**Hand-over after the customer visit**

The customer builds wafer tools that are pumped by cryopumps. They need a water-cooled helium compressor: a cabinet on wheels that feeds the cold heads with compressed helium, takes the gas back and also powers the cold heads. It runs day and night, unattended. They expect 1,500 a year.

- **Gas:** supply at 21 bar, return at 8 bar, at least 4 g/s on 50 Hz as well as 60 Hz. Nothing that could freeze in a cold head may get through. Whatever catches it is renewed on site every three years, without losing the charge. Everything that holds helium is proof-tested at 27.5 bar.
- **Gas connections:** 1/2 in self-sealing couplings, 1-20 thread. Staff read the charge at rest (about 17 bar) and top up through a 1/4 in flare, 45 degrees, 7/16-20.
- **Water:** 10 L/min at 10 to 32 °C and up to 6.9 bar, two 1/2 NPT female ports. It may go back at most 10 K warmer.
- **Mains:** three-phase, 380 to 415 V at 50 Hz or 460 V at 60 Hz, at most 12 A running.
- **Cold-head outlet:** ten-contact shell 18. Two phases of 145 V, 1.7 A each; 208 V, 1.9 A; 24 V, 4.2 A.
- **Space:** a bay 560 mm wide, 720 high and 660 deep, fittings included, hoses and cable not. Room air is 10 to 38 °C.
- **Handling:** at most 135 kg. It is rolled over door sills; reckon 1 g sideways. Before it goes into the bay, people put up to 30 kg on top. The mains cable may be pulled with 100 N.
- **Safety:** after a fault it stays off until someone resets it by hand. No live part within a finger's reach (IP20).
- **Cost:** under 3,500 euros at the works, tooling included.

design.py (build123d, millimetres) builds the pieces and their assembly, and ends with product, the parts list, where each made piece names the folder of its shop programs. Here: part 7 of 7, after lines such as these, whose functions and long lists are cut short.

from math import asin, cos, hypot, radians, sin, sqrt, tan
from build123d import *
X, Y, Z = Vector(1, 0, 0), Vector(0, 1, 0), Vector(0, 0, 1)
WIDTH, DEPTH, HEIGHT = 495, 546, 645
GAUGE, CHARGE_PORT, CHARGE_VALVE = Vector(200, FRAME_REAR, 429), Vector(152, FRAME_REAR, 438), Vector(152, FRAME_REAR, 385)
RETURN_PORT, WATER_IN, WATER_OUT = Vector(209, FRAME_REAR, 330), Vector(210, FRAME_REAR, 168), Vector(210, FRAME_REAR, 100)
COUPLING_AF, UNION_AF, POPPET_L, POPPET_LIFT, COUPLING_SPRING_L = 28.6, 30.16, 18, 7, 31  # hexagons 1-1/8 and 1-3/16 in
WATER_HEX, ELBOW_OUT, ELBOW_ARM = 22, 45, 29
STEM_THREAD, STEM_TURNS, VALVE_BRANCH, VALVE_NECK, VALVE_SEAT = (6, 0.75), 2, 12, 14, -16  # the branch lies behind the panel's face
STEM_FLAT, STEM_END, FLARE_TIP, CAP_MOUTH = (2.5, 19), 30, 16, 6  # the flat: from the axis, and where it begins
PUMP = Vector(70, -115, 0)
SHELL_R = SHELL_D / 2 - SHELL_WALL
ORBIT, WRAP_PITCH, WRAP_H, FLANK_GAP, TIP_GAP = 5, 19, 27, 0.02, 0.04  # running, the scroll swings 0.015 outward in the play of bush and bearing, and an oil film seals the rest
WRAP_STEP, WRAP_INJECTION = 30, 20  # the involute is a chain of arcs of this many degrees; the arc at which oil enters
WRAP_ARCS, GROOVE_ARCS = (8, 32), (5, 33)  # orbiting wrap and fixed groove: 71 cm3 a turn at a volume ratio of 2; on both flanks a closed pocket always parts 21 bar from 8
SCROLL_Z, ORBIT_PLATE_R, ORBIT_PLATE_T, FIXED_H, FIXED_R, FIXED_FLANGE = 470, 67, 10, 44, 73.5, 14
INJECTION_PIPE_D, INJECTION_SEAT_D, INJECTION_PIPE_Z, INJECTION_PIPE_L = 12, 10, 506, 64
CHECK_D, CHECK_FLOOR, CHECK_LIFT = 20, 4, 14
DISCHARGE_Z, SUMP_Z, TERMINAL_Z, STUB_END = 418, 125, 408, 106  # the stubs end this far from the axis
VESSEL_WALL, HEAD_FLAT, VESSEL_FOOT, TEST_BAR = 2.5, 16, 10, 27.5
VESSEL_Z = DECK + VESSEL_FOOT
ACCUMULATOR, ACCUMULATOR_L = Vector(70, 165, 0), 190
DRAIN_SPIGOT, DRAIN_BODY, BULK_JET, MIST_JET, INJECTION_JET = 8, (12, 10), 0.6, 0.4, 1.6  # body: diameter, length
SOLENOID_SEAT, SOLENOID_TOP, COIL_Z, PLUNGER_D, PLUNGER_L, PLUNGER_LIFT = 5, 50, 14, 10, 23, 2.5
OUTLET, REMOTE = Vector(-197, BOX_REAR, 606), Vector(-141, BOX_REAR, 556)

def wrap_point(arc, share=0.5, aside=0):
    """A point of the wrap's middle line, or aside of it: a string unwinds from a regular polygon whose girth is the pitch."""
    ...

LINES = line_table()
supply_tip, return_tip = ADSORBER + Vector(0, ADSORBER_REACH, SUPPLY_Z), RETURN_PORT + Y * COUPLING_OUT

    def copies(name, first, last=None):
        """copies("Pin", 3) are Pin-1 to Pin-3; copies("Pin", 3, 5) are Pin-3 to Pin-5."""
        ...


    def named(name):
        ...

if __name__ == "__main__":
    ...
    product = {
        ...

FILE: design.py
        "spec": {
            "grams": 106000,
            "size": [WIDTH, None, HEIGHT], "volts": 460, "watts": 5500, "rpm": 3500, "bar": TEST_BAR, "range_c": [10, 38], "ip": 20,  # bar is the test pressure; it works between 8 and 21
            # 1/2 in self-sealing gas couplings, 1/4 in SAE flare, water ports, cryopump outlet and remote socket
            "mates": [["Coupling plug-1", "1-20", return_tip, Y], ["Coupling plug-2", "1-20", supply_tip, Y], ["Flare elbow-1", "7/16-20", CHARGE_PORT + Y * FLARE_TIP, Y],
                      *[[f"Water socket-{k}", "NPT 1/2", place + Y * WATER_HEX, Y] for k, place in ((1, WATER_IN), (2, WATER_OUT))],
                      ["Outlet shell-1", "MIL-DTL-5015 shell 18", OUTLET + Y * 16, Y], ["Remote shell-1", "MIL-DTL-5015 shell 20", REMOTE + Y * 16, Y]],
            "wetted": [named(name) for name in ("Pump shell", "Fixed scroll", "Orbiting scroll", "Heat exchanger", "Accumulator shell", "Bulk separator shell", "Mist separator shell", "Adsorber shell",
                                                "High manifold", "Low manifold", *copies("Coupling plug", 3), *[f"{name.capitalize()} line" for name in LINES])],
            "meets": ["helium", "compressor oil", "cooling water"],
            "loads": [{"in": named(name), "bar": TEST_BAR} for name in ("Pump shell", "Accumulator shell", "Bulk separator shell", "Mist separator shell", "Adsorber shell")]
                     + [{"joint": "crankshaft", "newton_metres": 13}],
            "flows": [
                {"of": "helium", "bar": 8, "in": return_tip - Y, "out": PUMP + wrap_point(GROOVE_ARCS[1]) + Z * (SCROLL_Z + WRAP_H / 2), "bore": 4,
                 "open": {"return coupling": POPPET_LIFT, "check valve": CHECK_LIFT}, "shut": {"return coupling": POPPET_LIFT, "check valve": 0}},
                {"of": "helium", "bar": 21, "in": PUMP + Z * (SCROLL_Z + FIXED_H + 5), "out": supply_tip - Y, "bore": 4, "open": {"supply coupling": POPPET_LIFT}},
                {"of": "helium", "bar": 17, "in": CHARGE_PORT + Y * 12, "out": ACCUMULATOR + Z * (VESSEL_Z + ACCUMULATOR_L), "open": {"charge valve": 360 * STEM_TURNS}, "shut": {"charge valve": 0}},
                {"of": "oil", "bar": 21, "in": PUMP + Vector(0, SHELL_R + 2, SUMP_Z), "out": PUMP + wrap_point(WRAP_INJECTION) + Z * (INJECTION_PIPE_Z - 2), "bore": INJECTION_JET,
                 "open": {"oil valve": PLUNGER_LIFT}},
                {"of": "water", "bar": 6.9, "in": WATER_IN + Vector(2 - ELBOW_ARM, ELBOW_OUT, 0), "out": WATER_OUT + Vector(2 - ELBOW_ARM, ELBOW_OUT, 0), "bore": 10},
            ],
        },
    }
